Departments that run their own server need its disks and removable media in one mass storage cabinet beside it. Staff unlock it to load a tape or disc. A service engineer swaps a whole tray of disks without disturbing the others. The cabinet is rolled into place and stands with its back near a wall, often between others. Host cables plug in at the rear.

The standard fit is two trays of four 3.5 in disks, one tray with a 5.25 in disk, one empty tray for growth, a full-height tape drive, and a CD-ROM drive with a DAT drive. Every tray may later be filled.

Given drives, width x length x height:
- 3.5 in disk: 101.6 x 146 x 41.3 mm, 0.9 kg, 10 W
- 5.25 in disk: 146 x 203 x 82.6 mm, 3.6 kg, 30 W
- media drives: 5.25 in format, 44 W together

All use 5 V and 12 V and a 50-way SCSI bus. Mains is 230 V.

The maker is a sheet-metal and plastics shop. It has no welders, and cannot pay for press tools for large sheets.

| Need | Target or limit |
|---|---|
| Volume | 5,000 a year |
| Height x width x depth | 1,050 x 550 x 900 mm at most |
| Loaded mass | 110 kg at most |
| Disk trays | 4, interchangeable, each for four 3.5 in disks or one 5.25 in disk |
| Media positions | 2, each for one full-height or two half-height drives |
| Door | locks; opens 110° or more; every tray then comes straight out |
| Open door, at its free edge | bears 100 N down, or 50 N past its stop |
| Tray change | one person with a screwdriver, 5 minutes |
| Cooling | 35 °C room, air warmed by 10 K at most |
| Stability, IEC 60950-1 | 10° tilt; side push of 20% of weight at the top |
| Fire safety | IEC 60950-1 |
| Radio emission | EN 55022 class A |
| Factory cost without drives | 700 euros at most |

# The design

**What the drives and the room ask for**

Sixteen small disks and the media drives take 16 x 10 + 44 = 204 W. With losses I plan for 250 W. After two 7 W fans that leaves 32 W, so supply and converters must each be about 93% efficient; their data must confirm it before release. To warm air of 35 °C by only 10 K, 250 W needs 250 / (1.15 x 1,005 x 10) = 0.0216 m³/s, or 78 m³/h.

On an uneven floor two casters on a diagonal may carry nearly everything. Casters rated 50 kg then call for a weight budget of 90 kg, or 45 kg each. I allow 8 kg for a loaded tray, 6 kg for a media module, 3 kg for the door and 100 N to push a card into its socket.

**Six positions in two unequal columns**

| Choice | Option | Outcome |
|---|---|---|
| Bays | One column, media drives lying flat, one above the other | Two more levels of about 112 mm on a 920 mm cabinet: 1,144 mm, too high |
| | Two columns of equal trays | 2 x 302 = 604 mm, too wide |
| | **Trays 302 mm wide, upright media 112 mm wide** | 470 mm over the side panels |
| Power supply | Under the bays | 130 mm high where 32 mm is free: 98 mm taller, easier to tip |
| | **Behind the bays, on the floor** | Uses depth that the brief allows |
| Distribution | 12 V from one supply | 204 / 12 = 17 A through the backplane |
| | **48 V, converted at each bay** | 204 / 48 = 4.3 A before losses |
| Air outlet | Through the back | A near wall blocks it |
| | **Down through the floor** | Works between neighbours |
| Chassis | Welded frame | No welders |
| | **Folded sheets, riveted** | Punch, brake and rivet gun |

**Four disks in one tray height**

Four small disks side by side would be 406 mm wide, so they stand two by two. Two steel cages each hold two disks, 47 mm apart in height. The upper disk ends 124.3 mm above the shelf. At a tray pitch of 138 mm, that leaves 12.5 mm below the next sheet.

Each disk is screwed to a spring-steel plate that slides into its cage and latches in the walls. The large disk screws straight to the same carrier, so one carrier and one tray base serve both fits. The carrier stands on four rubber mounts.

**A tray that cannot tip or fall out**

The base has runners under eight tabs of its shelf, with 0.5 mm of play. A moulded catch stops it 190 mm out; pressed up from below, it frees the tray. The tray's front bar is both pull and end stop. At home, the card's tongue stands 8 mm inside a socket slot 9.4 mm deep. The shelves are riveted to the bulkhead, so they back it against the push.

Two captive M4 screws clamp the bezel and the bar to the shelf. The bezel is nickel plated inside. It carries twelve spring fingers along the top and four on each side, against radio leakage.

**Opening the door past the trays**

The hinge pins stand outside the chassis, 219 mm from the middle. At 125° the door's rim, cut back to 39 mm from the door's front, lies about 5 mm outside the tray bezel's edge. A slotted steel stay ends the swing there.

The load at the free edge pulls each hinge with (100 x 428 + 29 x 219) / 428 = 115 N. On the wall's 1.2 mm lip alone, 10 mm out and over the 28 mm hinge block, this gives 115 x 10 / 6.7 = 171 MPa, too near the yield of this soft sheet. A 20 x 20 x 2 mm tube behind the lip therefore takes the hinge screws. If one leaf carries all 130 N, its 10.5 x 3 mm neck sees 130 x 22 / 15.8 = 181 MPa. It is S355 steel.

At the stop, 50 N on the free edge becomes 50 x 428 / 73 = 293 N in the stay. Its slotted section, 2 x 10.3 mm, sees 14 MPa. The stay pulls below both hinges, so the lower one then takes about 390 N.

**Air from front to floor**

Air enters at the top grille and at four scoops in the door. It crosses the drives and the bulkhead, and two 120 mm fans drive it out below. The two floor openings total 19,000 mm². The slots that lead the grille's air down behind the door total 20,160 mm², and the door adds about 10,900 mm².

With one fan stopped, half the air would warm by 20 K. The backplane therefore watches the pulses in each fan's current, and sounds a buzzer when they cease.

Fine steel mesh under each fan closes the fire enclosure there. All that we mould for the inside and the front is V0 grade. The plinth lies outside it and can be ordinary filled polypropylene.

**Standing on a plastic plinth**

Steel sleeves carry the bolt clamp through the plinth, from the floor to the caster plates. With 440 N on a wheel that trails 20 mm away from the bolts, a 6 mm plate sees at most 440 x (32 + 20) / 324 = 71 MPa across its bolt holes.

Wheels that trail inward stand only 172 mm from the middle. That is 18.6% of the height, too little for a side push of 20%. The rear casters therefore don't swivel, which keeps their outer wheels' edges 216 mm out. At the front, a screw foot stands 208 mm out in each caster plate, ahead of the wheel. It hangs 8 mm clear for rolling, and the installer lowers it from the front with a 17 mm spanner once the cabinet is in place. If a push leaves 60% of 90 kg on one foot, 530 N at 102 mm from the bolts, the plate sees 530 x 102 / 324 = 167 MPa, below its yield of 235 MPa.

**Tools that 5,000 a year can pay for**

| Pieces | Material | Process and what it asks |
|---|---|---|
| Floor, walls, deck, divider, bulkhead, screen, rear panel, tray shelves | Galvanised DX51D, 1.2 mm | Turret punch, press brake; one gauge, open corners |
| Carriers, cages, card and media brackets | Galvanised DX51D, 1.2 or 1 mm | Progressive die; forms clear of bends |
| Media shelves | Galvanised DX51D, 1.2 mm | Progressive die; two flanges bent on the brake |
| Drive plates | Stainless 301, 0.8 mm | Progressive die; wide bends, allowance for springback |
| Cover, side panels | DC01, 1 mm | Punch, brake, powder coat; bare earthing seats |
| Bottom guard | Galvanised DX51D, 1.2 mm | Turret punch; flat |
| Door stay, stay bracket | Galvanised DX51D, 2 mm | Compound die; the bracket bent on the brake |
| Caster plates | S235, 6 mm | Blanked, drilled, tapped, zinc plated |
| Sleeves | S235 tube | Sawn, tumbled, zinc plated |
| Hinge post | S235 tube | Sawn, jig drilled, zinc plated |
| Hinge leaves | S355, 3 mm | Compound die, brake, zinc plated |
| Hinge blocks | Aluminium 6063-T6 | Sawn from an extrusion, drilled, tapped, painted |
| Door, grille, name plate, bezels | PC-ABS V0 | Injection moulded; draft, thin ribs |
| Tray base | PC V0 | Injection moulded; one tool for 20,000 a year |
| Plinth | PP-GF30 | Injection moulded; ribs instead of thick walls |
| Boards | FR4 | Etched, placed, soldered |

The cost aim decides this split. Large sheets need no tools of their own, and small repeated pieces earn theirs. The four trays share one base and one bezel.

Bought: drives, 48 V supply, fans and meshes, casters rated 50 kg, screw feet, buzzer, lock, rubber mounts, grommets, sockets, finger strips and fasteners.

**Closing it up in reach of the tools**

1. Screw the feet into the front caster plates. Bolt plinth, sleeves and casters to the floor, the rear wheels set straight.
2. Rivet shelves and deck to the divider on the bench, while its rivets can be reached. Add walls and bulkhead.
3. Fit backplane, screen, hinge post, fans, supply and rear panel.
4. Fit grille, name plate and cover.
5. Slide in trays and media modules; fasten their fronts.
6. Hang the door, pin its stay, and hang the side panels.

**Check against the brief**

| Target | Verdict |
|---|---|
| Volume | Not shown: the punching, folding and riveting hours for 5,000 a year must be worked out |
| Size | Met: 922.5 x 470 x 781.5 mm; front casters turned outward make it about 500 mm wide |
| Mass | To be tested; the weight budget is 90 kg |
| Trays, media positions | Met: 4 and 2 |
| Host cables | Met: six ports in the rear panel, one for each position |
| Door | Met for the swing: 125°, trays clear the rim. The cam lock is not enough while a screwdriver can take out the hinge pins; they need tamper-proof heads |
| Load on the open door | To be tested: the hinge leaves reach about half their yield, the door's plastic screw posts are unproven |
| Tray change | To be tested: two screws, then the bezel's leads. Each bay has its own bus and converter; plugging in while the others run must still be worked out |
| Cooling | To be tested at 78 m³/h |
| 10° tilt | Met: with the front casters trailing inward, their wheels stand 172 mm from the middle, so a centre of mass 31 mm off the middle, as with all trays out, could still be 141 / tan 10° = 800 mm up, above all the drives |
| 20% side push | Not shown with the front feet down, and missed with both media modules or all trays out: a fifth of the height is 184.5 mm. Full trays and media modules balance, 32 x 57 = 12 x 152, and the open door draws the mass 3 x 345 / 90 = 12 mm aside. That asks for 196 mm; the feet stand 208 mm out and the rear wheels 216 mm. So thin a margin needs the centre of mass worked out from real weights |
| Fire safety, emission | To be tested |
| Cost | Not costed: parts, tools and hours must be priced against 700 euros; one gauge for the chassis sheets, shared trays and few large tools serve it |

Other weak spots: the tape drive hangs between four grommets, and only the lower two carry its weight. The bezels have no handle. The stay is light and the hinge pins are exposed. The plinth bolts and side panel screws are awkward to reach, and front and rear caster plates differ. The rear wheels cannot roll sideways. With all trays full but both media modules out, the side push would ask for 184.5 + (32 x 57 + 3 x 345) / 78 = 221 mm, more than the feet give. With all trays out, media modules in and the door shut, it would ask for 184.5 + 12 x 152 / 58 = 216 mm, again more than the feet give. That stays open: feet and rear wheels must both move out beyond 221 mm.

design.py (build123d, millimetres) builds the pieces and their assembly, and ends with product, the parts list, where each made piece names the folder of its shop programs. Its other words: bodies: what moves as one, the first standing still; joins: how the copies of a body hold; joints: a tree, each at 0 in the pose drawn; after: joints that move first; holds_by: the pair that keeps a setting, or hand, or load; stops: copies that meet at the end of a range; loops: pins that close a linkage; couples: gears, screws, belts and cables; rolls: how it runs on the floor; springs: their two ends; cables: drawn only; order: each copy with the way it comes from, and how far; show: about six seconds of the product at work; comes_out: pulls right out; along: threaded on before the wire is fixed; bends: pressed aside as the other moves; limbs: a latch, tab or flap that bends as part of its piece; yearly: how many are made in a year; spec: the ratings, loads, sizes and flows of such a product; turn: leaves its place by turning. Part 1 of 3:

FILE: design.py
"""Mass storage cabinet on casters: four disk trays and two media modules behind a locking door."""
import math
from collections import defaultdict
from functools import cache

from build123d import *


UP, DOWN, LEFT, RIGHT, FORE, AFT = (0, 0, 1), (0, 0, -1), (-1, 0, 0), (1, 0, 0), (0, -1, 0), (0, 1, 0)
HOME, CENTRE, BOTH = Location(), [(0, 0)], (-1, 1)


def at(x, y, z, way=UP, across=None):
    """A place whose z axis points along way: where a screw's head bears, or where a form rises from the sheet."""
    return Location(Plane((x, y, z), x_dir=across, z_dir=way))


# Cabinet
HALF, HEIGHT, DEPTH = 210, 920, 775
T, SKIN, SKIN_R = 1.2, 1, 2                     # chassis sheet; painted sheet and its inner bend radius
FLANGE, RIVET_IN, RIVET_HOLE = 16, 9, 4.1       # chassis flanges
CLINCH_HOLE, CLEAR = 5.4, 4.5                   # holes for an M4 clinch nut and for its screw
WALL_X = HALF - SKIN
INSIDE = WALL_X - T
FLOOR_Z, WALL_TOP, FRONT, BACK = 128, 915, 46, 772
FLOOR_TOP = FLOOR_Z + T
WALL_FRONT, WALL_LIP, LIP_TOP = 50, 20, 700     # the walls' front edges are turned outward
DRAFT, RIB_DRAFT, PILOT, SMALL_PILOT = 1, 0.6, 2.9, 2.4

# Plinth and casters
PLINTH_X, PLINTH_Y, PLINTH_Z, PLINTH_WALL = 215, (68, 743), 41, 3.5
FLUTE, LEDGE, FRONT_PITCH, SIDE_PITCH, RIB = 6, 12, 25, 26.6, 3.8
ARCH_X, ARCH_Y, ARCH_Z, ARCH_R = 112.5, (203, 203 + 17 * SIDE_PITCH), 85, 15
PLATE_T, PLATE_X, FRONT_PLATE, REAR_PLATE = 6, (-32, 34), (-84, 61), (-24, 41)
SCREW_FOOT, FOOT_LIFT = (16, -70), 8            # from the front casters' stems, clear of the swivelling wheels; raised for rolling
CASTER_X, CASTER_Y = 192, (110, 722)
PLATE_BOLTS = [(-22, 32), (0, 32)]              # from the stem, outward and toward the middle
SLEEVE_D, SLEEVE_WALL = 10, 1.5                 # keeps the bolts' clamp off the plastic
WHEEL_D, WHEEL_W, HOOD_W, TRAIL, STEM_L = 68, 18, 15, 20, 20
GUARD_X, GUARD_Y = 205, (190, 650)
GUARD_POSTS = [(s * 150, y) for s in BOTH for y in (240, 625)]
FAN, FAN_H, FAN_HOLES, FAN_Y, MESH_T = 120, 38, 105, 515, 0.8       # 120 mm fan on its fire mesh
FANS = [(s * 66, FAN_Y) for s in BOTH]

# Side panels, cover, grille
PANEL_X, PANEL_Y, PANEL_Z, PANEL_LIP = 235, (34, DEPTH), (FLOOR_Z - SKIN, 866), 12
HOOK_W, HOOK_L, HOOK_H = 40, 20, 3.4
COVER_Y, COVER_Z = 6, 825
GRILLE_Z, GRILLE_FACE, GRILLE_D, GRILLE_X = 760, 3, 22, 193
SLATS, SLAT_TOP, SLAT_PITCH, SLAT_T = 8, 905, 19, 4.5
UPRIGHTS, UPRIGHT_Y, SLAT_LIP = (-120, -40, 40, 120), 19.5, 4
SCREEN_Y = 24
NAME_X, NAME_H, NAME_D, NAME_T = 107, 20, 20, 2.5

# Door, hinges, lock
DOOR_X, DOOR_Z, DOOR_WALL, DOOR_LIP = 209.5, (123, 757), 3, 8
SHOULDER_Z, SHOULDER_Y = (691, 723), 41
RECESS_Z, RECESS_PITCH, RECESS_H, RECESS_X, RECESS_STEP, VENT = 202, 126, 33, 195, 4, 8
RECESSES = [RECESS_Z + i * RECESS_PITCH for i in range(4)]
GRIPS, GRIP_PITCH, GRIP_H, BAND_R = 13, 11, 18, 1.5
BRACES, BRACE_PITCH, BRACE_T, BRACE_Y = 4, 104, 1.9, 40             # crossed ribs behind the bands
HINGE_X, HINGE_Y, HINGE_Z, HINGE_R, HINGE_H = -219, 21, (264, 692), 8, 28
HINGE_HOLES, HINGE_THREAD, HINGE_NECK = (-7, -21), 11, 2
POST, POST_WALL, POST_Z = 20, 2, (132, 790)     # square tube behind the hinges
PIVOT_D, PIVOT_THREAD, PIVOT_PLAY = 5.5, 6, 0.2                     # DIN 923 M4 shoulder screws
LEAF_T, LEAF_Y, LEAF_HOLES, LEAF_DROP = 3, -6, (30, 80), 14         # from the pin
LOCK_X, LOCK_Z, LOCK_D, LOCK_FLATS, LOCK_L, CAM_L = 193, 736, 12, 10.6, 16, 22
CAM_PLAY, DOOR_SWING = 0.5, 125

# Door stay: a slotted link on the floor, from a pivot in the door to a pin on the chassis
STAY_X, STAY_Y, STAY_T, STAY_W, STAY_GAP, STAY_TONGUE, STAY_SWEEP = -25, (26, 66), 2, 16, 0.5, 20, 50
STAY_PIVOT, STAY_PIN = (Vector(STAY_X, y, FLOOR_TOP) for y in STAY_Y)
STAY_L = round(((STAY_PIVOT - (HINGE_X, HINGE_Y)).rotate(Axis.Z, -DOOR_SWING) + (HINGE_X, HINGE_Y) - STAY_PIN).length, 1)

# Bays
BAY_Y, BAY_D, SHELF_Z, TRAY_PITCH, MEDIA_PITCH, BAY_W = 100, 305, 162, 138, 184, 302
DECK_Z = SHELF_Z + 4 * TRAY_PITCH
DIVIDER_X = BAY_W - INSIDE
MEDIA_W = INSIDE - DIVIDER_X - T
TRAY_X, MEDIA_X = BAY_W / 2 - INSIDE, INSIDE - MEDIA_W / 2
TRAY_BAYS = [Pos(TRAY_X, BAY_Y, SHELF_Z + i * TRAY_PITCH) for i in range(4)]
MEDIA_BAYS = [Pos(MEDIA_X, BAY_Y, SHELF_Z + i * MEDIA_PITCH) for i in range(3)]
SHELF_RIVETS, SHELF_LIP, LIP_D, EAR = (30, 260), 125, 24, (132.5, 147.5, 22)
RAIL_W, RAIL_X, RAIL_Z = 104, 30, -8.5
DISKS, DRIVES = (0, 1, 4, 4), {1: ["CD-ROM drive", "DAT drive"], 2: ["Tape drive"]}     # what the bays hold, from the bottom
BULKHEAD_Y, BOARD_T, STANDOFF = BAY_Y + BAY_D, 1.6, 8
BACKPLANE_Y, BACKPLANE_X, BACKPLANE_Z = BULKHEAD_Y + STANDOFF, (30, 192), (173, 690)    # behind the bulkhead, so that it comes out at the rear
SUPPLY, OUTLET = (300, 160, 130), (110, 90)

# Trays, from the middle of the bay's front edge
BASE_X, BASE_D, BASE_H, BASE_WALL, LATTICE, LATTICE_Y = 127, 285, 10, 2.5, 40, 22
RUNNER_X, BASE_LEAD, BAR_T, BAR_H, WALL_Y, PULL = 131, (25, 4), 4, 24, 45, (90, 22)     # the front bar is the tray's pull and its stop on the shelf's ears
HOLD_DOWN, HOLD_DOWN_H, HOLD_DOWN_X = (45, 10), BASE_WALL + 0.5 + T, 130.7              # shelf tabs that reach over the runners
CATCH_X, CATCH_Y, CATCH_W, CATCH_BARB, CATCH_LIFT = -LATTICE / 2, LATTICE_Y + 4 * LATTICE, 30, (10, 8, 2), 4
TRAY_STOP = 190                                 # the catch ends the pull here, until it is pressed up from below
MOUNTS, MOUNT_H = [(s * 2 * LATTICE, LATTICE_Y + k * LATTICE) for s in BOTH for k in (0, 4)], 10
CARRIER_X, CARRIER_Y, CARRIER_Z = (-128, 120), (10, 194), BASE_H + MOUNT_H + T
CAGE_X, CAGE_HALF, CAGE_H, CAGE_Y, CAGE_LEVELS, CAGE_RIVETS = (-72, 60), 57, 86, (2, 138), (14, 61), (20, 130)     # a finger fits between the cages
GUIDE_L, GUIDE_RISE, GUIDE_GAP, LEDGE_Y, KEEPER_Y, NOSE = 6, 60, 1, (8, 100), (103, 125), 14     # sloping lips centre a plate, and lift or lower its tapered nose
DISK_Y, BIG_DISK_Y, PLATE_SHEET, PLATE_HALF, DISK_THREAD = 36, 28, 0.8, 56.7, 5
LATCH_Y, LATCH_Z, BARB_Y, BARB_W, BARB_L, BARB_RISE = (-12, 32, 74), (6, 26), 10, 5, 8, 16
LATCH_WINDOW = (6.2, 11.2)                      # its rear edge holds the barb's ramp 0.5 in, which takes up the plate's play
DISK, DISK_HOLES = (101.6, 146, 41.3), [(s * 95.25 / 2, 41.3 + k * 44.45) for s in BOTH for k in (0, 1)]    # 3.5 in drive, 6-32
BIG_DISK, BIG_HOLES = (146, 203, 82.6), [(s * 139.7 / 2, 47.4 + k * 79.4) for s in BOTH for k in (0, 1)]    # 5.25 in drive, 6-32
BEZEL_X, BEZEL_Z, BEZEL_D, BEZEL_WALL, BEZEL_POST = 148, (0.3, 134.3), LIP_D - BAR_T, 2.5, 8.5
BEZEL_AT, BEZEL_PIVOT, BEZEL_SWING = Pos(0, -BAR_T, 0), Pos(0, -10, TRAY_PITCH - T), 5  # swung out so far, its hooks leave the shelf above
TAB_X, TAB_W, TAB_L, TAB_HOOK = 138, 11, 28, (3, 4.7)
CAPTIVES, CUP, CAPTIVE_L = [(s * sum(EAR[:2]) / 2, 12) for s in BOTH], 15.5, 28
SPRING_D, SPRING_WIRE, SPRING_FREE = 6.5, 0.6, 24
POST_Y = BEZEL_WALL + BEZEL_POST - BEZEL_D
PORT_X, PORT_Z, PORT, PORT_HOLES = -122, 72, (14, 62), 75            # 50-way shielded bus socket
LAMP_BOARD, LAMP_AT, LAMP_HOLES = (180, 26), (12, 71), [(-84, 0), (84, 0)]
SWITCHES, LAMP_OFFSET, LAMP_PLUG = (-60, -24, 12, 48), 12, (3.81, -9.5)

# Converter card and its socket: 2 x 22 edge connector at 2.54
CARD, TONGUE, CARD_HOLES = (100, 90), (10, 57.6), [(i * 44, k * 39) for i in BOTH for k in BOTH]
CARD_Y, CARD_Z, FOOT_X = 246, 52, -18
FOOT_HOLES = [(FOOT_X, LATTICE_Y + k * LATTICE - CARD_Y) for k in (5, 6)]
CARD_BUS, CARD_POWER = (32, 0), (-42, 0)
SOCKET, SOCKET_SLOT, CONTACTS, CONTACT_PITCH = (9, 66, 15), 9.4, 22, 2.54

# Media modules
MODULE_H, MODULE_D, BRACKET_X, BRACKET_T, BRACKET_Z, MEDIA_BEZEL_X = 167, 290, 50, 1, 7.5, 55.5
DRIVE_Y, DRIVE_ROWS, DRIVE_HOLES, DRIVE_FOOT = -21, (-22, 22), (52.4, 131.6), 21.8     # 5.25 in drive's side holes, M3
GROMMET_D, GROMMET_HOLE, GROMMET_LIP, FERRULE_D, FERRULE_FLANGE = 12, 9, 3, 6, 1   # grommets are drawn squeezed from 8 to 7
WING_X, WING_Y = MEDIA_W / 2 - 0.5, (25, 262)                       # wings at both ends lead the card into its socket
TRAY_CARD, MEDIA_CARD = Pos(2 * LATTICE - FOOT_X, CARD_Y, BASE_H), Pos(0, CARD_Y, BRACKET_Z)
CARD_ON_BRACKET = at(0, 0, CARD_Z, RIGHT, AFT)
CARDS = [bay * TRAY_CARD for bay in TRAY_BAYS] + [bay * MEDIA_CARD for bay in MEDIA_BAYS[1:]]
SOCKETS = [(c.position.X + BOARD_T / 2, c.position.Z + CARD_Z) for c in CARDS]
SOCKET_POSTS = [(x, z + s * 42) for x, z in SOCKETS for s in BOTH]
BACKPLANE_HOLES = SOCKET_POSTS + [(184, 182), (184, 266), (112, 182), (112, 266), (184, 680)]
BACKPLANE_FEED, BACKPLANE_FANS = (122, 248), [(122, 218), (122, 198)]
BUZZER = at(160, BACKPLANE_Y + BOARD_T, 225, AFT)                   # sounds when a fan stops
BUS_HEADERS = [(x + 22, z) for x, z in SOCKETS]                     # each bay has a bus of its own, from a port in the rear panel
HOST_PORTS = [at(140, BACK - STANDOFF + T, 520 + 40 * k, AFT, UP) for k in range(len(SOCKETS))]
HOST_POSTS = [q * Pos(0, s * PORT_HOLES / 2, 0) for q in HOST_PORTS for s in BOTH]
CLIPS = [at(x, BULKHEAD_Y + T, 163, AFT, RIGHT) for x in (-40, 10)]     # for the left fan's leads

# Fasteners of the cabinet
FLOOR_RIVETS = [at(s * WALL_X, y, FLOOR_Z + RIVET_IN, (s, 0, 0)) for s in BOTH for y in (120, 320, 540, 745)]
BULKHEAD_RIVETS = [at(s * WALL_X, BULKHEAD_Y + RIVET_IN, z, (s, 0, 0)) for s in BOTH for z in (190, 430, 670, 810)]
DECK_RIVETS = [at(s * WALL_X, BAY_Y + y, DECK_Z - RIVET_IN, (s, 0, 0)) for s in BOTH for y in SHELF_RIVETS]
DIVIDER_RIVETS = [at(DIVIDER_X + RIVET_IN, BAY_Y + y, DECK_Z) for y in SHELF_RIVETS]
POST_MIDDLE = WALL_FRONT + T + POST / 2
SCREEN_RIVETS = [at(s * WALL_X, POST_MIDDLE, z, (s, 0, 0)) for s in BOTH for z in (780, 815)]
POST_RIVETS = [at(-INSIDE, POST_MIDDLE, z, RIGHT) for z in (145, 185, 285, 460, 595, 715)]
POST_TIE = at(T - INSIDE, POST_MIDDLE, SCREEN_RIVETS[0].position.Z, RIGHT)       # through screen, wall and post
TRAY_RIVETS = {s: [bay * at(s * (BAY_W / 2 + T), y, -RIVET_IN, (s, 0, 0)) for bay in TRAY_BAYS for y in SHELF_RIVETS] for s in BOTH}
MEDIA_RIVETS = {s: [bay * at(s * (MEDIA_W / 2 + T), y, -RIVET_IN, (s, 0, 0)) for bay in MEDIA_BAYS[1:] for y in SHELF_RIVETS] for s in BOTH}
WALL_RIVETS = FLOOR_RIVETS + TRAY_RIVETS[-1] + MEDIA_RIVETS[1] + DECK_RIVETS
DECK_LIP, DECK_RAIL = Pos(TRAY_X, BAY_Y, DECK_Z), Pos(MEDIA_X, BAY_Y, DECK_Z)
TRAY_TIES, MEDIA_TIES = ([at(x, BAY_D + T, -RIVET_IN, AFT) for x in xs] for xs in ((-100, 100), (0,)))     # the shelves back the bulkhead in line with its sockets
TIES = [bay * q for bay in TRAY_BAYS + [DECK_LIP] for q in TRAY_TIES] + [bay * q for bay in MEDIA_BAYS[1:] + [DECK_RAIL] for q in MEDIA_TIES]
CORNERS = [(s, y, toward) for y, toward in zip(CASTER_Y, (1, -1)) for s in BOTH]
BOLTS = [(s * (CASTER_X + dx), y + toward * dy) for s, y, toward in CORNERS for dx, dy in PLATE_BOLTS]
FAN_SCREWS = [(x + i * FAN_HOLES / 2, y + k * FAN_HOLES / 2) for x, y in FANS for i in BOTH for k in BOTH]
PANEL_SCREWS = [at(s * 224, sum(PANEL_Y) / 2 + k * 180, PANEL_Z[0], DOWN) for s in BOTH for k in BOTH]
COVER_SCREWS = [at(s * HALF, y, COVER_Z + 10, (s, 0, 0)) for s in BOTH for y in (100, 380, 720)]
REAR_SCREWS = [at(s * (WALL_X - 11), BACK + T, z, AFT) for s in BOTH for z in (170, 520, 870)]
HINGES = [Pos(HINGE_X, HINGE_Y, z) for z in HINGE_Z]
HINGE_SCREWS = [at(HINGE_X, WALL_FRONT + T + POST_WALL, z + dz, AFT) for z in HINGE_Z for dz in HINGE_HOLES]
LEAF_SCREWS = [hinge * at(x, LEAF_Y + LEAF_T, -LEAF_DROP, AFT) for hinge in HINGES for x in LEAF_HOLES]
STAY_SEAT = FLOOR_TOP + STAY_T + STAY_GAP
STAY_SCREWS = [at(STAY_X + s * 20, HINGE_Y + LEAF_Y + STAY_T, STAY_SEAT + 15, AFT) for s in BOTH]
GRILLE_POSTS, NAME_POSTS = [(s * 199.5, z) for s in BOTH for z in (780, 895)], [(s * 80, 910.5) for s in BOTH]
SUPPLY_HOLES, INLET, EARTH = [(i * 135, 65 + k * 50) for i in BOTH for k in BOTH], (85, 65, 58, 30), (-175, 600)
HOOKS = [at(s * HALF, y, PANEL_Z[1] - SKIN - HOOK_L / 2 + HOOK_H * (math.sqrt(2) - 1), (s, 0, 0), (0, s, 0)) for s in BOTH for y in (150, 660)]
HOLD_DOWNS = [at(s * HOLD_DOWN_X, 55 + 60 * k, 0, UP, (0, s, 0)) for s in BOTH for k in range(4)]
TAB_SLOTS = [(s * TAB_X, TAB_L - TAB_HOOK[0] / 2 - BAR_T) for s in BOTH]
BARBS = [at(s * PLATE_HALF, BARB_Y, sum(LATCH_Z) / 2, (s, 0, 0), (0, 0, s)) for s in BOTH]


def nuts_behind(screws, grip):
    return [q * at(0, 0, -grip, DOWN) for q in screws]


FAN_NUTS, GUARD_NUTS = [at(x, y, FLOOR_Z, DOWN) for x, y in FAN_SCREWS], [at(x, y, PLINTH_Z - T, DOWN) for x, y in GUARD_POSTS]
WALL_NUTS = {s: [q for q in nuts_behind(PANEL_SCREWS + COVER_SCREWS, SKIN + T) + nuts_behind(REAR_SCREWS, 2 * T) if q.position.X * s > 0] for s in BOTH}
EAR_NUTS, RAIL_NUTS = [at(x, T, z, AFT) for x, z in CAPTIVES], [at(s * RAIL_X, T, RAIL_Z, AFT) for s in BOTH]
BLANK_NUT = MEDIA_BAYS[0] * RAIL_NUTS[1]


# Features

def level(z):
    return Plane.XY.offset(z)


def front(y):
    return Plane.XZ.offset(-y)


def side(x):
    return Plane.YZ.offset(x)


def push(sketch, depth, draft=0, mode=Mode.ADD):
    """Extrudes a sketch, behind its plane if depth is negative; it narrows by the draft."""
    extrude([f if depth > 0 else -f for f in sketch.faces()], abs(depth), taper=draft, mode=mode)


def pad(plane, spans, depth, draft=0, r=0, mode=Mode.ADD):
    """Rectangles (u0, u1, v0, v1), extruded."""
    with BuildSketch(plane, mode=Mode.PRIVATE) as s:
        for u0, u1, v0, v1 in spans:
            with Locations(((u0 + u1) / 2, (v0 + v1) / 2)):
                RectangleRounded(abs(u1 - u0), abs(v1 - v0), r) if r else Rectangle(abs(u1 - u0), abs(v1 - v0))
    push(s.sketch, depth, draft, mode)


def pocket(plane, spans, depth, draft=0, r=0):
    pad(plane, spans, depth, draft, r, Mode.SUBTRACT)


def boss(plane, points, d, depth, draft=0, mode=Mode.ADD):
    with BuildSketch(plane, mode=Mode.PRIVATE) as s:
        with Locations(*points):
            Circle(d / 2)
    push(s.sketch, depth, draft, mode)


def bore(plane, points, d, depth, draft=0):
    boss(plane, points, d, depth, draft, Mode.SUBTRACT)


def pilots(plane, points, depth, d=PILOT):
    """Cored holes for thread-forming screws."""
    bore(plane, points, d, depth, RIB_DRAFT)


def prism(plane, corners, depth, draft=0, mode=Mode.ADD):
    with BuildSketch(plane, mode=Mode.PRIVATE) as s:
        Polygon(*corners, align=None)
    push(s.sketch, depth, draft, mode)


def around(points, w, h):
    return [(u - w / 2, u + w / 2, v - h / 2, v + h / 2) for u, v in points]


def grid(u, v, du, dv, nu, nv):
    return [(u + (i - (nu - 1) / 2) * du, v + (k - (nv - 1) / 2) * dv) for i in range(nu) for k in range(nv)]


def mirrored(half):
    return half + [(-u, v) for u, v in half[::-1]]


def strip(points, t, r=0):
    """The section of a sheet: one face follows the points, the metal lies to their left, bends have inner radius r."""
    p = [Vector(*q) for q in points]
    n = [(b - a).normalized().rotate(Axis.Z, 90) for a, b in zip(p, p[1:])]
    far = [q + (a + b) * (t / (1 + a.dot(b))) for q, a, b in zip(p, n[:1] + n, n + n[-1:])]
    with BuildSketch(mode=Mode.PRIVATE) as s:
        Polygon(*[(q.X, q.Y) for q in p + far[::-1]], align=None)
        for q, f, a, b, radius in zip(p[1:], far[1:], n, n[1:], r if isinstance(r, tuple) else [r] * len(p) if r else []):
            inner, outer = (f, q) if a.cross(b).Z > 0 else (q, f)
            fillet(s.vertices().sort_by_distance(inner)[0], radius)
            fillet(s.vertices().sort_by_distance(outer)[0], radius + t)
    return s.sketch


def fold(plane, points, length, t=T, r=None):
    """Folded sheet of that section, extruded."""
    push(plane * strip(points, t, r or t), length)


def drill(places, d, depth=4):
    """Clearance holes under fasteners."""
    with Locations(*places):
        Cylinder(d / 2, depth, align=(Align.CENTER, Align.CENTER, Align.MAX), mode=Mode.SUBTRACT)


def lances(places, w, length, t, rise=0, step=0):
    """Tabs cut on three sides, which turn up by rise degrees, or step up and run on flat."""
    root, a = -length / 2, math.radians(rise or 45)
    knee = root + t / 2 * math.tan(a / 2)
    if step:
        path = [(knee + step, step - t), (length / 2 - step * (math.sqrt(2) - 1), step - t)]
    else:
        reach = length + knee - root
        path = [(knee + reach * math.cos(a), reach * math.sin(a) - t)]
    tab = extrude(side(0.05 - w / 2) * strip([(root - t, -t), (knee, -t), *path], t), w - 0.1, mode=Mode.PRIVATE)
    with Locations(*places):
        Box(w, length, t, align=(Align.CENTER, Align.CENTER, Align.MAX), mode=Mode.SUBTRACT)
        add(tab)

def on_side(places, s):
    return [p for p in places if p.position.X * s > INSIDE]


# Plinth

def plinth_spans(inset):
    return [(inset - PLINTH_X, PLINTH_X - inset, PLINTH_Y[0] + inset, PLINTH_Y[1] - inset)]


def plinth_room():
    with BuildPart() as p:
        pad(level(PLINTH_Z), plinth_spans(1 + PLINTH_WALL), LEDGE - PLINTH_WALL, DRAFT)
        pad(level(PLINTH_Z), plinth_spans(FLUTE + PLINTH_WALL), FLOOR_Z - PLINTH_Z - PLINTH_WALL, DRAFT)
    return p.part


def plinth_arches():
    with BuildPart() as p:
        ends = (PLINTH_Y[0] - 25, ARCH_Y[0] - 3), (ARCH_Y[1] + 3, PLINTH_Y[1] + 25)
        pad(level(PLINTH_Z), [(s * (ARCH_X + 3), s * (PLINTH_X + 25), *y) for s in BOTH for y in ends], ARCH_Z - PLINTH_Z, DRAFT)
        fillet(p.edges().group_by(Axis.Z)[-1], ARCH_R)
    return p.part

def make_plinth():
    high, under, (y0, y1) = FLOOR_Z - PLINTH_Z, FLOOR_Z - PLINTH_WALL, PLINTH_Y
    room = plinth_room()
    with BuildPart() as webs:
        pad(level(under), [(-PLINTH_X, PLINTH_X, y - RIB / 2, y + RIB / 2) for y in ARCH_Y], PLINTH_Z - under, RIB_DRAFT)
        pad(level(under), [(s * ARCH_X - RIB / 2, s * ARCH_X + RIB / 2, *y) for s in BOTH for y in zip(PLINTH_Y, ARCH_Y)], PLINTH_Z - under, RIB_DRAFT)
        pad(level(under), around([(0, 320), (0, 430)], 2 * PLINTH_X, 2.8), -25, RIB_DRAFT)        # deck ribs
        add(room, mode=Mode.INTERSECT)
    with BuildPart() as p:
        pad(level(PLINTH_Z), plinth_spans(FLUTE), high, DRAFT)
        pad(level(PLINTH_Z), plinth_spans(1), LEDGE, DRAFT)
        across = [x for x, _ in grid(0, 0, FRONT_PITCH, 0, 16, 1)] + [s * (PLINTH_X - FLUTE - 3.5) for s in BOTH]
        along = [ARCH_Y[0] + k * SIDE_PITCH for k in range(-4, 20)] + [y0 + FLUTE + 3.5, y1 - FLUTE - 3.5]
        pad(level(PLINTH_Z), around([(x, y) for x in across for y in (y0 + 4.5, y1 - 4.5)], RIB, 9), high, RIB_DRAFT)
        pad(level(PLINTH_Z), around([(s * (PLINTH_X - 4.5), y) for s in BOTH for y in along], 9, RIB), high, RIB_DRAFT)
        add(room, mode=Mode.SUBTRACT)
        add(webs.part)
        add(plinth_arches(), mode=Mode.SUBTRACT)
        boss(level(under), BOLTS, 16, ARCH_Z - under, RIB_DRAFT)
        bore(level(FLOOR_Z), BOLTS, SLEEVE_D + 1.3, ARCH_Z - FLOOR_Z, RIB_DRAFT)
        boss(level(under), GUARD_POSTS, 20, PLINTH_Z - under, DRAFT)
        bore(level(FLOOR_Z), GUARD_POSTS, 14, PLINTH_WALL - high, DRAFT)
        bore(level(PLINTH_Z), GUARD_POSTS, CLEAR, PLINTH_WALL)
        pocket(level(FLOOR_Z), around([(0, FAN_Y)], 2 * FAN + 20, FAN + 8), -PLINTH_WALL, 3, r=6)
    return p.part


def make_bottom_guard():
    with BuildPart() as p:
        pad(level(PLINTH_Z), [(-GUARD_X, GUARD_X, *GUARD_Y)], -T)
        pocket(level(PLINTH_Z), around(grid(0, FAN_Y, 66, 12, 5, 14), 60, 6), -T)       # air outlet
        drill(GUARD_NUTS, CLINCH_HOLE)
    return p.part


@cache
def make_caster_plate(ends):
    with BuildPart() as p:
        pad(level(0), [(*PLATE_X, *ends)], PLATE_T, r=3)
        bore(level(0), CENTRE, 10.5, PLATE_T)
        bore(level(0), PLATE_BOLTS, 6, PLATE_T)
        if ends == FRONT_PLATE:
            bore(level(0), [SCREW_FOOT], 10, PLATE_T)
    return p.part


def make_sleeve():
    return make_round(SLEEVE_D - 2 * SLEEVE_WALL, (SLEEVE_D, 0, FLOOR_Z - ARCH_Z))


# Chassis

def make_floor():
    """Its front flange closes the room under the bays."""
    top = FLOOR_Z + FLANGE
    with BuildPart() as p:
        fold(front(BACK - 4), [(-INSIDE, top), (-INSIDE, FLOOR_Z), (INSIDE, FLOOR_Z), (INSIDE, top)], BACK - 4 - BAY_Y - 3 * T)
        for x0, x1 in ((3 * T - INSIDE, STAY_X - STAY_TONGUE - 5), (STAY_X + STAY_SWEEP, INSIDE - 3 * T)):
            fold(side(x0), [(BAY_Y, SHELF_Z - 1.5), (BAY_Y, FLOOR_Z), (BAY_Y + 10, FLOOR_Z)], x1 - x0)
        pad(level(FLOOR_Z), [(STAY_X - STAY_TONGUE, STAY_X + STAY_TONGUE, STAY_Y[1] - 10, BAY_Y + 10)], T)
        drill([at(*STAY_PIN)], RIVET_HOLE)
        drill(FLOOR_RIVETS, RIVET_HOLE)
        bore(level(FLOOR_Z), BOLTS, 6.6, T)
        bore(level(FLOOR_Z), FANS, FAN - 10, T)
        bore(level(FLOOR_Z), [EARTH], 4, T)
        drill(FAN_NUTS + [BLANK_NUT], CLINCH_HOLE)
    return p.part


def make_wall(s):
    foot = [(s * INSIDE, WALL_TOP), (s * INSIDE, FLOOR_Z), (s * (PANEL_X - 4), FLOOR_Z)]
    rear = [(s * WALL_X, BACK - 30), (s * WALL_X, BACK), (s * (WALL_X - WALL_LIP), BACK)]
    lip = [(s * (WALL_X + WALL_LIP), WALL_FRONT + T), (s * WALL_X, WALL_FRONT + T), (s * WALL_X, BAY_Y)]
    with BuildPart() as p:
        fold(front(BACK - 3 * T), foot[::s], BACK - 6 * T - WALL_FRONT)
        fold(level(FLOOR_Z + 3 * T), rear[::s], WALL_TOP - FLOOR_Z - 3 * T)
        fold(level(FLOOR_Z + 3 * T), lip[::s], LIP_TOP - FLOOR_Z - 3 * T)
        pad(side(s * INSIDE), [(FRONT if s > 0 else WALL_FRONT, BAY_Y, LIP_TOP + 5, WALL_TOP)], s * T)     # the door shuts against the right one
        drill(on_side(WALL_RIVETS + BULKHEAD_RIVETS + SCREEN_RIVETS, s), RIVET_HOLE)
        drill(WALL_NUTS[s], CLINCH_HOLE)
        if s < 0:
            drill(POST_RIVETS, RIVET_HOLE)
            drill(HINGE_SCREWS, CLEAR)
        else:                                   # the lock's keeper
            pocket(side(INSIDE), [(SHOULDER_Y + LOCK_L - CAM_PLAY, SHOULDER_Y + LOCK_L + 5, LOCK_Z - CAM_L - 2, LOCK_Z + 8)], T)
    return p.part


def make_hinge_post():
    middle, high = [(HINGE_X, POST_MIDDLE)], POST_Z[1] - POST_Z[0]
    with BuildPart() as p:
        pad(level(POST_Z[0]), around(middle, POST, POST), high, r=2 * POST_WALL)
        pocket(level(POST_Z[0]), around(middle, POST - 2 * POST_WALL, POST - 2 * POST_WALL), high, r=POST_WALL)
        drill(POST_RIVETS + [POST_TIE], RIVET_HOLE, 6)
        drill(HINGE_SCREWS, CLEAR)
        drill([q * Pos(0, 0, POST - POST_WALL) for q in HINGE_SCREWS], 9)       # the screws and their driver pass the rear wall
    return p.part


def shelf(x, y, z, half):
    """A pan with its side and rear flanges turned down, from the middle of the bay's front edge."""
    fold(front(y + BAY_D - 4), [(x + half, z - FLANGE), (x + half, z), (x - half, z), (x - half, z - FLANGE)], BAY_D - 8)
    fold(side(x + 4 - half), [(y + BAY_D, z - FLANGE), (y + BAY_D, z), (y + BAY_D - 10, z)], 2 * half - 8)


def lip(x, y, z):
    """What the tray bezel below hooks into and presses its fingers on."""
    pad(level(z), [(x - SHELF_LIP, x + SHELF_LIP, y - LIP_D, y + 10)], -T)
    pocket(level(z), around([(x + u, y + v) for u, v in TAB_SLOTS], TAB_W + 2, TAB_HOOK[0] + 1), -T)


def rail(x, y, z):
    """The flange that the media modules are screwed to."""
    fold(side(x - RAIL_W / 2), [(y + 10, z), (y, z), (y, z - FLANGE)], RAIL_W)
    drill([Pos(x, y, z) * q for q in RAIL_NUTS], CLINCH_HOLE)


@cache
def make_tray_shelf():
    slot = CATCH_BARB[0] / 2 + 1.5
    with BuildPart() as p:
        shelf(0, 0, 0, BAY_W / 2)
        lip(0, 0, 0)
        for x in (EAR[0], -EAR[1]):
            fold(side(x), [(0, EAR[2]), (0, -T), (10, -T)], EAR[1] - EAR[0])
        drill(EAR_NUTS, CLINCH_HOLE)
        drill([TRAY_BAYS[0].inverse() * q for s in BOTH for q in TRAY_RIVETS[s][:2]] + TRAY_TIES, RIVET_HOLE)
        pocket(level(0), [(CATCH_X - slot, CATCH_X + slot, CATCH_Y - TRAY_STOP, CATCH_Y + CATCH_BARB[1] + 2)], -T)
        lances(HOLD_DOWNS, *HOLD_DOWN, T, step=HOLD_DOWN_H)
    return p.part


@cache
def make_media_shelf():
    with BuildPart() as p:
        shelf(0, 0, 0, MEDIA_W / 2)
        rail(0, 0, 0)
        drill([MEDIA_BAYS[1].inverse() * q for s in BOTH for q in MEDIA_RIVETS[s][:2]] + MEDIA_TIES, RIVET_HOLE)
    return p.part


def make_deck():
    with BuildPart() as p:
        shelf(0, BAY_Y, DECK_Z, INSIDE)
        lip(*DECK_LIP.position)
        rail(*DECK_RAIL.position)
        drill(DECK_RIVETS + DIVIDER_RIVETS + TIES, RIVET_HOLE)
    return p.part


def make_divider():
    with BuildPart() as p:
        fold(front(BULKHEAD_Y - 4), [(DIVIDER_X + FLANGE, DECK_Z - T), (DIVIDER_X, DECK_Z - T), (DIVIDER_X, FLOOR_TOP)], BAY_D - 8)
        pad(side(DIVIDER_X), [(BAY_Y - LIP_D, BAY_Y + 10, SHELF_Z, DECK_Z - 4 * T)], T)      # the bezels' side fingers press here
        drill(TRAY_RIVETS[1] + MEDIA_RIVETS[-1] + DIVIDER_RIVETS, RIVET_HOLE)
    return p.part


def make_bulkhead():
    """It reaches the cover, so that all the fans' air comes through the bays."""
    y, low = BULKHEAD_Y, FLOOR_Z + FLANGE + 4
    with BuildPart() as p:
        fold(level(low), [(-INSIDE, y + FLANGE), (-INSIDE, y), (INSIDE, y), (INSIDE, y + FLANGE)], WALL_TOP - low)
        pad(front(y), [(4 - INSIDE, INSIDE - 4, FLOOR_TOP, HEIGHT - SKIN - 0.5)], -T)
        drill(BULKHEAD_RIVETS + TIES, RIVET_HOLE)
        bore(front(y), BACKPLANE_HOLES, 4.2, -T)
        pocket(front(y), around(SOCKETS, SOCKET[0] + 3, SOCKET[1] + 3), -T)
        pocket(front(y), [v for bay in TRAY_BAYS for v in around(grid(-92, bay.position.Z + 62, 66, 22, 3, 5), 60, 11)], -T)
        pocket(front(y), [v for bay in MEDIA_BAYS[1:] for v in around(grid(MEDIA_X, bay.position.Z + MODULE_H / 2, 66, 22, 2, 6), 28, 11)], -T)
    return p.part


def make_screen():
    soffit, flat = GRILLE_Z + 1, INSIDE - 3 * T
    with BuildPart() as p:
        fold(side(-flat), [(SCREEN_Y, HEIGHT - 3), (SCREEN_Y, soffit), (BAY_Y + 6, soffit), (BAY_Y + 6, DECK_Z)], 2 * flat)
        fold(level(soffit + 3 * T), [(-INSIDE, WALL_FRONT + 20), (-INSIDE, SCREEN_Y), (INSIDE, SCREEN_Y), (INSIDE, WALL_FRONT + 20)], WALL_TOP - soffit - 3 * T)
        drill(SCREEN_RIVETS, RIVET_HOLE)
        bore(front(SCREEN_Y), GRILLE_POSTS + NAME_POSTS, 4, -T)
        pocket(front(SCREEN_Y), around(grid(0, SLAT_TOP - 4 * SLAT_PITCH + 4, 77, SLAT_PITCH, 5, SLATS - 1), 72, 14), -T)
        pocket(level(soffit + 2 * T), around(grid(0, 73, 77, SLAT_PITCH, 5, 3), 72, 14), -4 * T)       # the grille's air goes down behind the door
        pocket(front(BAY_Y), around(grid(0, (soffit + DECK_Z) / 2, 77, 0, 5, 1), 72, 14), -10)
    return p.part


def make_rear_panel():
    y, low, top, x = BACK + T, FLOOR_Z - T, HEIGHT - 4, WALL_X - 24
    with BuildPart() as p:
        fold(side(-x), [(y - FLANGE, low), (y, low), (y, top), (y - FLANGE, top)], 2 * x)
        pad(front(y), [(-INSIDE, INSIDE, low + 4, top - 4)], T)
        pocket(front(y), around([(INLET[0], FLOOR_TOP + INLET[1])], INLET[2] + 2, INLET[3] + 2), T)
        drill(REAR_SCREWS + [at(u, y, FLOOR_TOP + v, AFT) for u, v in SUPPLY_HOLES], CLEAR)
        pocket(front(y), around(grid(-45, FLOOR_TOP + INLET[1], 66, 12, 2, 8), 60, 6), T)
        pocket(front(y), around([(q.position.X, q.position.Z) for q in HOST_PORTS], PORT[1] + 1, PORT[0] + 1), T)
        drill([q * Pos(0, 0, STANDOFF) for q in HOST_POSTS], 4.2)
    return p.part


# Skin

def make_cover():
    rear = DEPTH - SKIN - SKIN_R - 1
    with BuildPart() as p:
        fold(front(rear), [(HALF, COVER_Z), (HALF, HEIGHT), (-HALF, HEIGHT), (-HALF, COVER_Z)], rear - COVER_Y, SKIN, SKIN_R)
        fold(side(4 - HALF), [(DEPTH, HEIGHT - 20), (DEPTH, HEIGHT), (DEPTH - 20, HEIGHT)], 2 * HALF - 8, SKIN, SKIN_R)
        for s in BOTH:
            pad(side(s * WALL_X), [(COVER_Y, PANEL_Y[0] + 2, GRILLE_Z, COVER_Z), (rear, DEPTH - 0.5, COVER_Z, HEIGHT - 4)], s * SKIN)
        drill(COVER_SCREWS, CLEAR)
        lances(HOOKS, HOOK_W, HOOK_L, SKIN, step=HOOK_H)
    return p.part


@cache
def make_side_panel():
    """As it hangs on the left."""
    (y0, y1), (z0, z1), x, edge, bend = PANEL_Y, PANEL_Z, -PANEL_X, -HALF - 2, SKIN + SKIN_R + 0.5
    with BuildPart() as p:
        section = [(-HALF - 0.3, z1 - PANEL_LIP), (-HALF - 0.3, z1), (x, z1), (x, z0), (-PLINTH_X - 1, z0)]
        fold(front(y1 - bend), section, y1 - y0 - 2 * bend, SKIN, (SKIN, SKIN_R, SKIN_R))
        fold(level(z0 + bend), [(edge, y1), (x, y1), (x, y0), (edge, y0)], z1 - z0 - 2 * bend, SKIN, SKIN_R)
        for y in (y0, y1 - SKIN):               # the end flanges close the corners
            pad(front(y), [(x + bend, edge, z0, z1)], -SKIN)
        pocket(front(y0), [(HINGE_X - HINGE_NECK - 1, edge, z - HINGE_H - 1, z + 1) for z in HINGE_Z], -SKIN)
        drill(on_side(PANEL_SCREWS, -1), CLEAR)
    return p.part


SLOTS = [(-GRILLE_X, GRILLE_X, SLAT_TOP - (i + 1) * SLAT_PITCH, SLAT_TOP - i * SLAT_PITCH - SLAT_T) for i in range(SLATS - 1)]


def make_grille():
    low = SLOTS[-1][2] - SLAT_T
    with BuildPart() as p:
        pad(front(COVER_Y), [(-HALF, HALF, GRILLE_Z, HEIGHT)], COVER_Y - GRILLE_FACE, DRAFT, r=2)
        fillet(p.faces().sort_by(Axis.Y)[0].edges(), 1.5)
        noses = [(0.5 - HALF, HALF - 0.5, z - SLAT_T + 0.3, z - 0.3) for z in [SLAT_TOP - i * SLAT_PITCH for i in range(SLATS)]]
        pad(front(COVER_Y - 1), noses + [(2 - HALF, HALF - 2, HEIGHT - 3.5, HEIGHT - 0.3)], COVER_Y - 1, DRAFT)
        pad(front(COVER_Y), [(-GRILLE_X - 3, GRILLE_X + 3, low + 1, SLAT_TOP - 1)], COVER_Y - GRILLE_D, DRAFT)
        pad(front(COVER_Y), [(2 - HALF, HALF - 2, GRILLE_Z + 0.5, GRILLE_Z + 3)], COVER_Y - SCREEN_Y, DRAFT)
        pocket(front(0), [(a - 0.4, b + 0.4, c - 0.4, d + 0.4) for a, b, c, d in SLOTS], -UPRIGHT_Y, DRAFT)
        pocket(front(UPRIGHT_Y), [(a, b, c + SLAT_LIP, d) for a, b, c, d in SLOTS], UPRIGHT_Y - GRILLE_D, DRAFT)      # a lip stands on each slat's rear edge
        pad(front(GRILLE_D), around([(x, (low + SLAT_TOP) / 2) for x in UPRIGHTS], 3, SLAT_TOP - low - 6), GRILLE_D - UPRIGHT_Y + 0.5, DRAFT)
        boss(front(COVER_Y), GRILLE_POSTS, 8, COVER_Y - SCREEN_Y, DRAFT)
        pilots(front(SCREEN_Y), GRILLE_POSTS, SCREEN_Y - COVER_Y)
        bore(front(GRILLE_FACE), NAME_POSTS, 7.8, GRILLE_FACE - COVER_Y)
    return p.part

def make_name_plate():
    top = HEIGHT + NAME_T
    with BuildPart() as p:
        pad(front(0), [(-NAME_X, NAME_X, HEIGHT - NAME_H, top)], NAME_T, DRAFT)
        fillet(p.faces().sort_by(Axis.Y)[0].edges(), 1)
        pad(front(0), [(-NAME_X, NAME_X, HEIGHT, top)], -NAME_D, RIB_DRAFT)
        boss(front(0), NAME_POSTS, 7.4, -SCREEN_Y, RIB_DRAFT)
        pilots(front(SCREEN_Y), NAME_POSTS, SCREEN_Y)
    return p.part

# Door

@cache
def door_body(inset):
    """The door's outside, or with inset the room within it: five bands, four scoops and the shoulder."""
    z0, z1, slope = *SHOULDER_Z, inset * math.tan(math.atan2(SHOULDER_Y, SHOULDER_Z[1] - SHOULDER_Z[0]) / 2)
    wide, ramp = DOOR_X + 1, inset * 0.55
    with BuildPart() as p:
        pad(front(FRONT), [(inset - DOOR_X, DOOR_X - inset, DOOR_Z[0] + inset, DOOR_Z[1] - inset)], FRONT - inset, DRAFT)
        shoulder = [(-1, z0 - slope), (inset, z0 - slope), (SHOULDER_Y + inset, z1 - slope), (SHOULDER_Y + inset, DOOR_Z[1] + 1), (-1, DOOR_Z[1] + 1)]
        prism(side(-wide), shoulder, 2 * wide, mode=Mode.SUBTRACT)
        if not inset:
            fillet([e for e in p.edges() if abs(e.center().X) > RECESS_X and e.center().Y < FRONT - 1 and e.length > 20 and DOOR_Z[0] + 5 < e.center().Z < z0], 3)
        steps = [(-wide, wide, z - inset, z + RECESS_H + inset) for z in RECESSES] + [(-wide, wide, DOOR_Z[0] - 1, DOOR_Z[0] + DOOR_LIP + inset)]
        pocket(front(0), steps, -RECESS_STEP - inset, 3)
        if not inset:
            fillet([e for e in p.edges().filter_by(Axis.X) if e.center().Y < 0.1 and e.center().Z < z0 - 1], BAND_R)
        for z in RECESSES:
            with BuildPart(mode=Mode.SUBTRACT):
                pad(front(0), [(-RECESS_X - inset, RECESS_X + inset, z + 0.3 - inset, z + RECESS_H - 0.3 + inset)], -SHOULDER_Y, DRAFT)
                floor = [(2 * RECESS_STEP + ramp, z - inset), (SHOULDER_Y + ramp, z + RECESS_H - VENT - inset), (SHOULDER_Y + ramp, z - inset)]
                prism(side(-wide), floor, 2 * wide, mode=Mode.SUBTRACT)
    return p.part


def door_braces():
    """Crossed ribs keep the shell from twisting; each hinge leaf takes the place of one cross."""
    high = RECESS_PITCH - RECESS_H / 2
    with BuildPart() as p:
        for z in RECESSES:
            low = z + RECESS_H
            for x, middle in grid(0, low + high / 2, BRACE_PITCH, 0, BRACES, 1)[any(low < h < low + high for h in HINGE_Z):]:
                for s in BOTH:
                    slant = Plane((x, 0, middle), x_dir=(BRACE_PITCH, 0, s * high), z_dir=AFT).offset(DOOR_WALL)
                    pad(slant, around(CENTRE, math.hypot(BRACE_PITCH, high), BRACE_T), BRACE_Y - DOOR_WALL, RIB_DRAFT)
        add(door_body(DOOR_WALL), mode=Mode.INTERSECT)
    return p.part


def make_door():
    posts = [(q.position.X, q.position.Z) for q in LEAF_SCREWS + STAY_SCREWS]
    with BuildPart() as p:
        add(door_body(0))
        add(door_body(DOOR_WALL), mode=Mode.SUBTRACT)
        add(door_braces())
        grips = around(grid(0, SHOULDER_Z[1] + 2 + GRIP_H / 2, GRIP_PITCH, 0, GRIPS, 1), 1.6, GRIP_H)
        pad(front(SHOULDER_Y), grips + around([(0, SHOULDER_Z[1] + 2.8)], (GRIPS - 1) * GRIP_PITCH, 1.6), 1.5)
        with BuildSketch(front(SHOULDER_Y), mode=Mode.PRIVATE) as keyed:
            with Locations((LOCK_X, LOCK_Z)):
                Circle(LOCK_D / 2 + 0.1)
                Rectangle(LOCK_FLATS + 0.2, LOCK_D + 1, mode=Mode.INTERSECT)
        push(keyed.sketch, -DOOR_WALL, mode=Mode.SUBTRACT)
        boss(front(DOOR_WALL), posts, 7.5, DOOR_WALL - HINGE_Y - LEAF_Y, DRAFT)
        pad(front(DOOR_WALL), around(posts, 24, 1.8) + around(posts, 1.8, 18), DOOR_WALL + 1 - HINGE_Y - LEAF_Y, RIB_DRAFT)
        pilots(front(HINGE_Y + LEAF_Y), posts, HINGE_Y + LEAF_Y - DOOR_WALL)
        pocket(front(FRONT), [(-DOOR_X - 1, 4.5 - DOOR_X, z - 1, z + LEAF_T + 1) for z in HINGE_Z], FRONT - HINGE_Y + 1, DRAFT)
        pocket(front(FRONT), [(-DOOR_X - 1, 4.5 - DOOR_X, SHELF_Z - 4, DECK_Z)], FRONT - BRACE_Y + 1, DRAFT)       # the trays pass the open door's rim
    return p.part


def hinge_section():
    """From the pivot's axis. The side panel's flange stands in the groove."""
    back, flange = WALL_FRONT - HINGE_Y, PANEL_Y[0] - HINGE_Y
    with BuildSketch(mode=Mode.PRIVATE) as s:
        Circle(HINGE_R)
        with Locations((0, back / 2)):
            Rectangle(2 * HINGE_R, back)
        with Locations((-HINGE_NECK - HINGE_R / 2, flange + 1)):
            Rectangle(HINGE_R, 4, mode=Mode.SUBTRACT)
        fillet(s.vertices().filter_by(lambda v: v.Y > 1), 0.5)
    return s.sketch


@cache
def make_hinge_block():
    with BuildPart() as p:
        push(hinge_section(), -HINGE_H)
        bore(level(0), CENTRE, 4, -PIVOT_THREAD - 2)
        bore(front(WALL_FRONT - HINGE_Y), [(0, z) for z in HINGE_HOLES], 4, HINGE_THREAD)
    return p.part


@cache
def make_hinge_leaf():
    edge, back = LEAF_Y + 2 * LEAF_T, PANEL_Y[0] - HINGE_Y - 2
    with BuildPart() as p:
        boss(level(0), CENTRE, 2 * HINGE_R, LEAF_T)
        pad(level(0), [(0, LEAF_HOLES[1] + 8, edge + 0.5, back)], LEAF_T)
        fold(side(LEAF_HOLES[0] - 8), [(back, LEAF_T), (LEAF_Y, LEAF_T), (LEAF_Y, -LEAF_DROP - 7)], LEAF_HOLES[1] - LEAF_HOLES[0] + 16, LEAF_T)
        bore(level(0), CENTRE, PIVOT_D + PIVOT_PLAY, LEAF_T)
        bore(front(LEAF_Y), [(x, -LEAF_DROP) for x in LEAF_HOLES], 4, -LEAF_T)
    return p.part


def make_door_stay():
    """From its pivot, along +y; the far end of the slot stops the door."""
    hole, shut = PIVOT_D + PIVOT_PLAY, STAY_Y[1] - STAY_Y[0] - 3
    with BuildPart() as p:
        with BuildSketch():
            SlotCenterPoint((0, STAY_L / 2 + 1), (0, 0), STAY_W)
            SlotCenterPoint((0, (shut + STAY_L - PIVOT_PLAY / 2) / 2), (0, shut), hole, mode=Mode.SUBTRACT)
            Circle(hole / 2, mode=Mode.SUBTRACT)
        extrude(amount=STAY_T)
    return p.part


def make_stay_bracket():
    y, (x0, _, z), (x1, _, _) = HINGE_Y + LEAF_Y, *(q.position for q in STAY_SCREWS)
    with BuildPart() as p:
        fold(side(x0 - 8), [(y, z + 7), (y, STAY_SEAT), (STAY_Y[0] + 8, STAY_SEAT)], x1 - x0 + 16, STAY_T)
        drill(STAY_SCREWS, 4)
        bore(level(STAY_SEAT), [(STAY_X, STAY_Y[0])], RIVET_HOLE, STAY_T)
    return p.part


# Trays

@cache
def make_tray_base():
    foot, rim, (w, length, deep) = [(2 * LATTICE, CARD_Y + y) for _, y in FOOT_HOLES], BASE_X - 3, CATCH_BARB
    with BuildPart() as p:
        for x, high in ((BASE_X, BASE_H), (RUNNER_X, BASE_WALL)):
            prism(level(0), mirrored([(x, -1), (x, BASE_D - BASE_LEAD[0]), (x - BASE_LEAD[1], BASE_D)]), high, DRAFT)
        cells = [(max(x - LATTICE / 2 + 0.9, -rim), min(x + LATTICE / 2 - 0.9, rim - 1.2), y - LATTICE / 2 + 0.9, y + LATTICE / 2 - 0.9) for x, y in grid(0, LATTICE_Y + 3 * LATTICE, LATTICE, LATTICE, 6, 6)]
        cells = [(-rim if a < -2.5 * LATTICE else a, rim - 1.2 if b > 2.5 * LATTICE else b, c, d) for a, b, c, d in cells]
        pocket(level(BASE_H), cells + [(-rim, rim - 1.2, -0.5, LATTICE_Y - 0.9)], BASE_WALL - BASE_H, DRAFT)
        prism(level(BASE_H), mirrored([(rim, LATTICE_Y + 6 * LATTICE + 0.9), (rim - BASE_LEAD[1], BASE_D - 3)]), BASE_WALL - BASE_H, DRAFT, Mode.SUBTRACT)
        pad(level(BASE_H), [(rim - 1.2, BASE_X - 0.3, WALL_Y, CARRIER_Y[1])], 80, RIB_DRAFT)       # side wall, short of the latches and of the card's plugs
        pad(level(0), [(-BEZEL_X, BEZEL_X, -BAR_T, 0)], BAR_H, RIB_DRAFT)
        pocket(level(CAPTIVES[0][1] - 4), around([(x, -BAR_T / 2) for x, _ in CAPTIVES], 8, 2 * BAR_T), BAR_H, -DRAFT)
        boss(level(BASE_WALL), MOUNTS, 10.4, BASE_H - BASE_WALL, DRAFT)
        boss(level(BASE_WALL), foot, 7.5, BASE_H - BASE_WALL, DRAFT)
        bore(level(BASE_H), MOUNTS, 5, BASE_WALL - BASE_H)
        pilots(level(BASE_H), foot, -BASE_H)
        pocket(level(BASE_H), around([(CATCH_X, CATCH_Y)], LATTICE - 1.8, 2 * LATTICE - 1.8), -BASE_H, DRAFT)
        pad(level(0), [(CATCH_X - CATCH_W / 2, CATCH_X + CATCH_W / 2, CATCH_Y - LATTICE + 4, CATCH_Y + LATTICE)], BASE_WALL, DRAFT)
        prism(side(CATCH_X - w / 2), [(CATCH_Y, 0), (CATCH_Y, -deep), (CATCH_Y + deep, -deep), (CATCH_Y + length, 0)], w)
    return p.part


def shell(x, z0, z1):
    """A bezel's face and rim, from the plane of its back."""
    pad(front(0), [(-x, x, z0, z1)], BEZEL_D, DRAFT, r=3)
    pocket(front(0), [(BEZEL_WALL - x, x - BEZEL_WALL, z0 + BEZEL_WALL, z1 - BEZEL_WALL)], BEZEL_D - BEZEL_WALL, DRAFT, r=1)


PORT_SCREWS = [(PORT_X, PORT_Z + s * PORT_HOLES / 2) for s in BOTH]
LAMP_SCREWS = [(LAMP_AT[0] + u, LAMP_AT[1] + v) for u, v in LAMP_HOLES]


def tab_lanes():
    """The tapered lanes in which a bezel's two tabs stand."""
    with BuildPart() as p:
        pad(front(0), around([(s * TAB_X, BEZEL_Z[1]) for s in BOTH], TAB_W, 20), -TAB_L, RIB_DRAFT)
    return p.part


@cache
def make_tray_bezel():
    """Two hooks hold its top in the shelf above; its screws clamp the tray's bar to the shelf's ears."""
    face, inner, top, (hook, high) = front(-BEZEL_D), front(BEZEL_WALL - BEZEL_D), BEZEL_Z[1], TAB_HOOK
    with BuildPart() as p:
        tab = [(0, top - BEZEL_WALL), (TAB_L, top - 2), (TAB_L, top + high), (TAB_L - hook, top + high - 0.1), (TAB_L - hook, top + 0.5), (0, top)]
        prism(side(-BEZEL_X), tab, 2 * BEZEL_X)
        add(tab_lanes(), mode=Mode.INTERSECT)
        shell(BEZEL_X, *BEZEL_Z)
        pad(inner, around([(s * TAB_X, top - 5.5) for s in BOTH], 2.2, 9), BEZEL_WALL - BEZEL_D - TAB_L, RIB_DRAFT)
        louvres = grid(LAMP_AT[0], 39, 56, 8, 4, 3) + grid(LAMP_AT[0], 108, 56, 8, 4, 4)
        switches = [(LAMP_AT[0] + x, LAMP_AT[1]) for x in SWITCHES]
        pocket(face, around(louvres, 52, 4.5) + around(switches, 12, 12) + around([(PORT_X, PORT_Z)], PORT[0] + 1, PORT[1] + 1), -BEZEL_WALL, 3)
        bore(face, [(x + LAMP_OFFSET, z) for x, z in switches], 4, -BEZEL_WALL)
        boss(inner, PORT_SCREWS + LAMP_SCREWS, 6, -BEZEL_POST, DRAFT)
        pilots(front(POST_Y), PORT_SCREWS + LAMP_SCREWS, BEZEL_POST + 0.5, SMALL_PILOT)
        boss(inner, CAPTIVES, 13, BEZEL_WALL - BEZEL_D, DRAFT)                  # cups for the springs, which bear on the bar
        bore(face, CAPTIVES, 7.8, -CUP, DRAFT)
        bore(front(CUP - BEZEL_D), CAPTIVES, CLEAR, -2)
        bore(front(0), CAPTIVES, 7.8, BEZEL_D - CUP - 2, DRAFT)
    return p.part


BIG_SCREWS = [(x, BIG_DISK_Y + y) for x, y in BIG_HOLES]
CAGE_FIXINGS = [(x, DISK_Y + y) for x in CAGE_X for y in CAGE_RIVETS]


def guides(span, z, face):
    """Lips on both walls of a cage, at both levels, that meet a plate's edge at z; face is 1 for one that bears up, -1 down."""
    a = math.radians(GUIDE_RISE)
    middle = z - face * (T / 2 / math.sin(a) - (CAGE_HALF + T / 2 - PLATE_HALF) / math.tan(a) + GUIDE_L / 2)
    return [at(s * CAGE_HALF, sum(span) / 2, middle + dz, (-s, 0, 0), (0, s * face, 0)) for s in BOTH for dz in CAGE_LEVELS], span[1] - span[0]


GUIDES = [guides(LEDGE_Y, 0, 1), guides(KEEPER_Y, GUIDE_GAP, -1)]
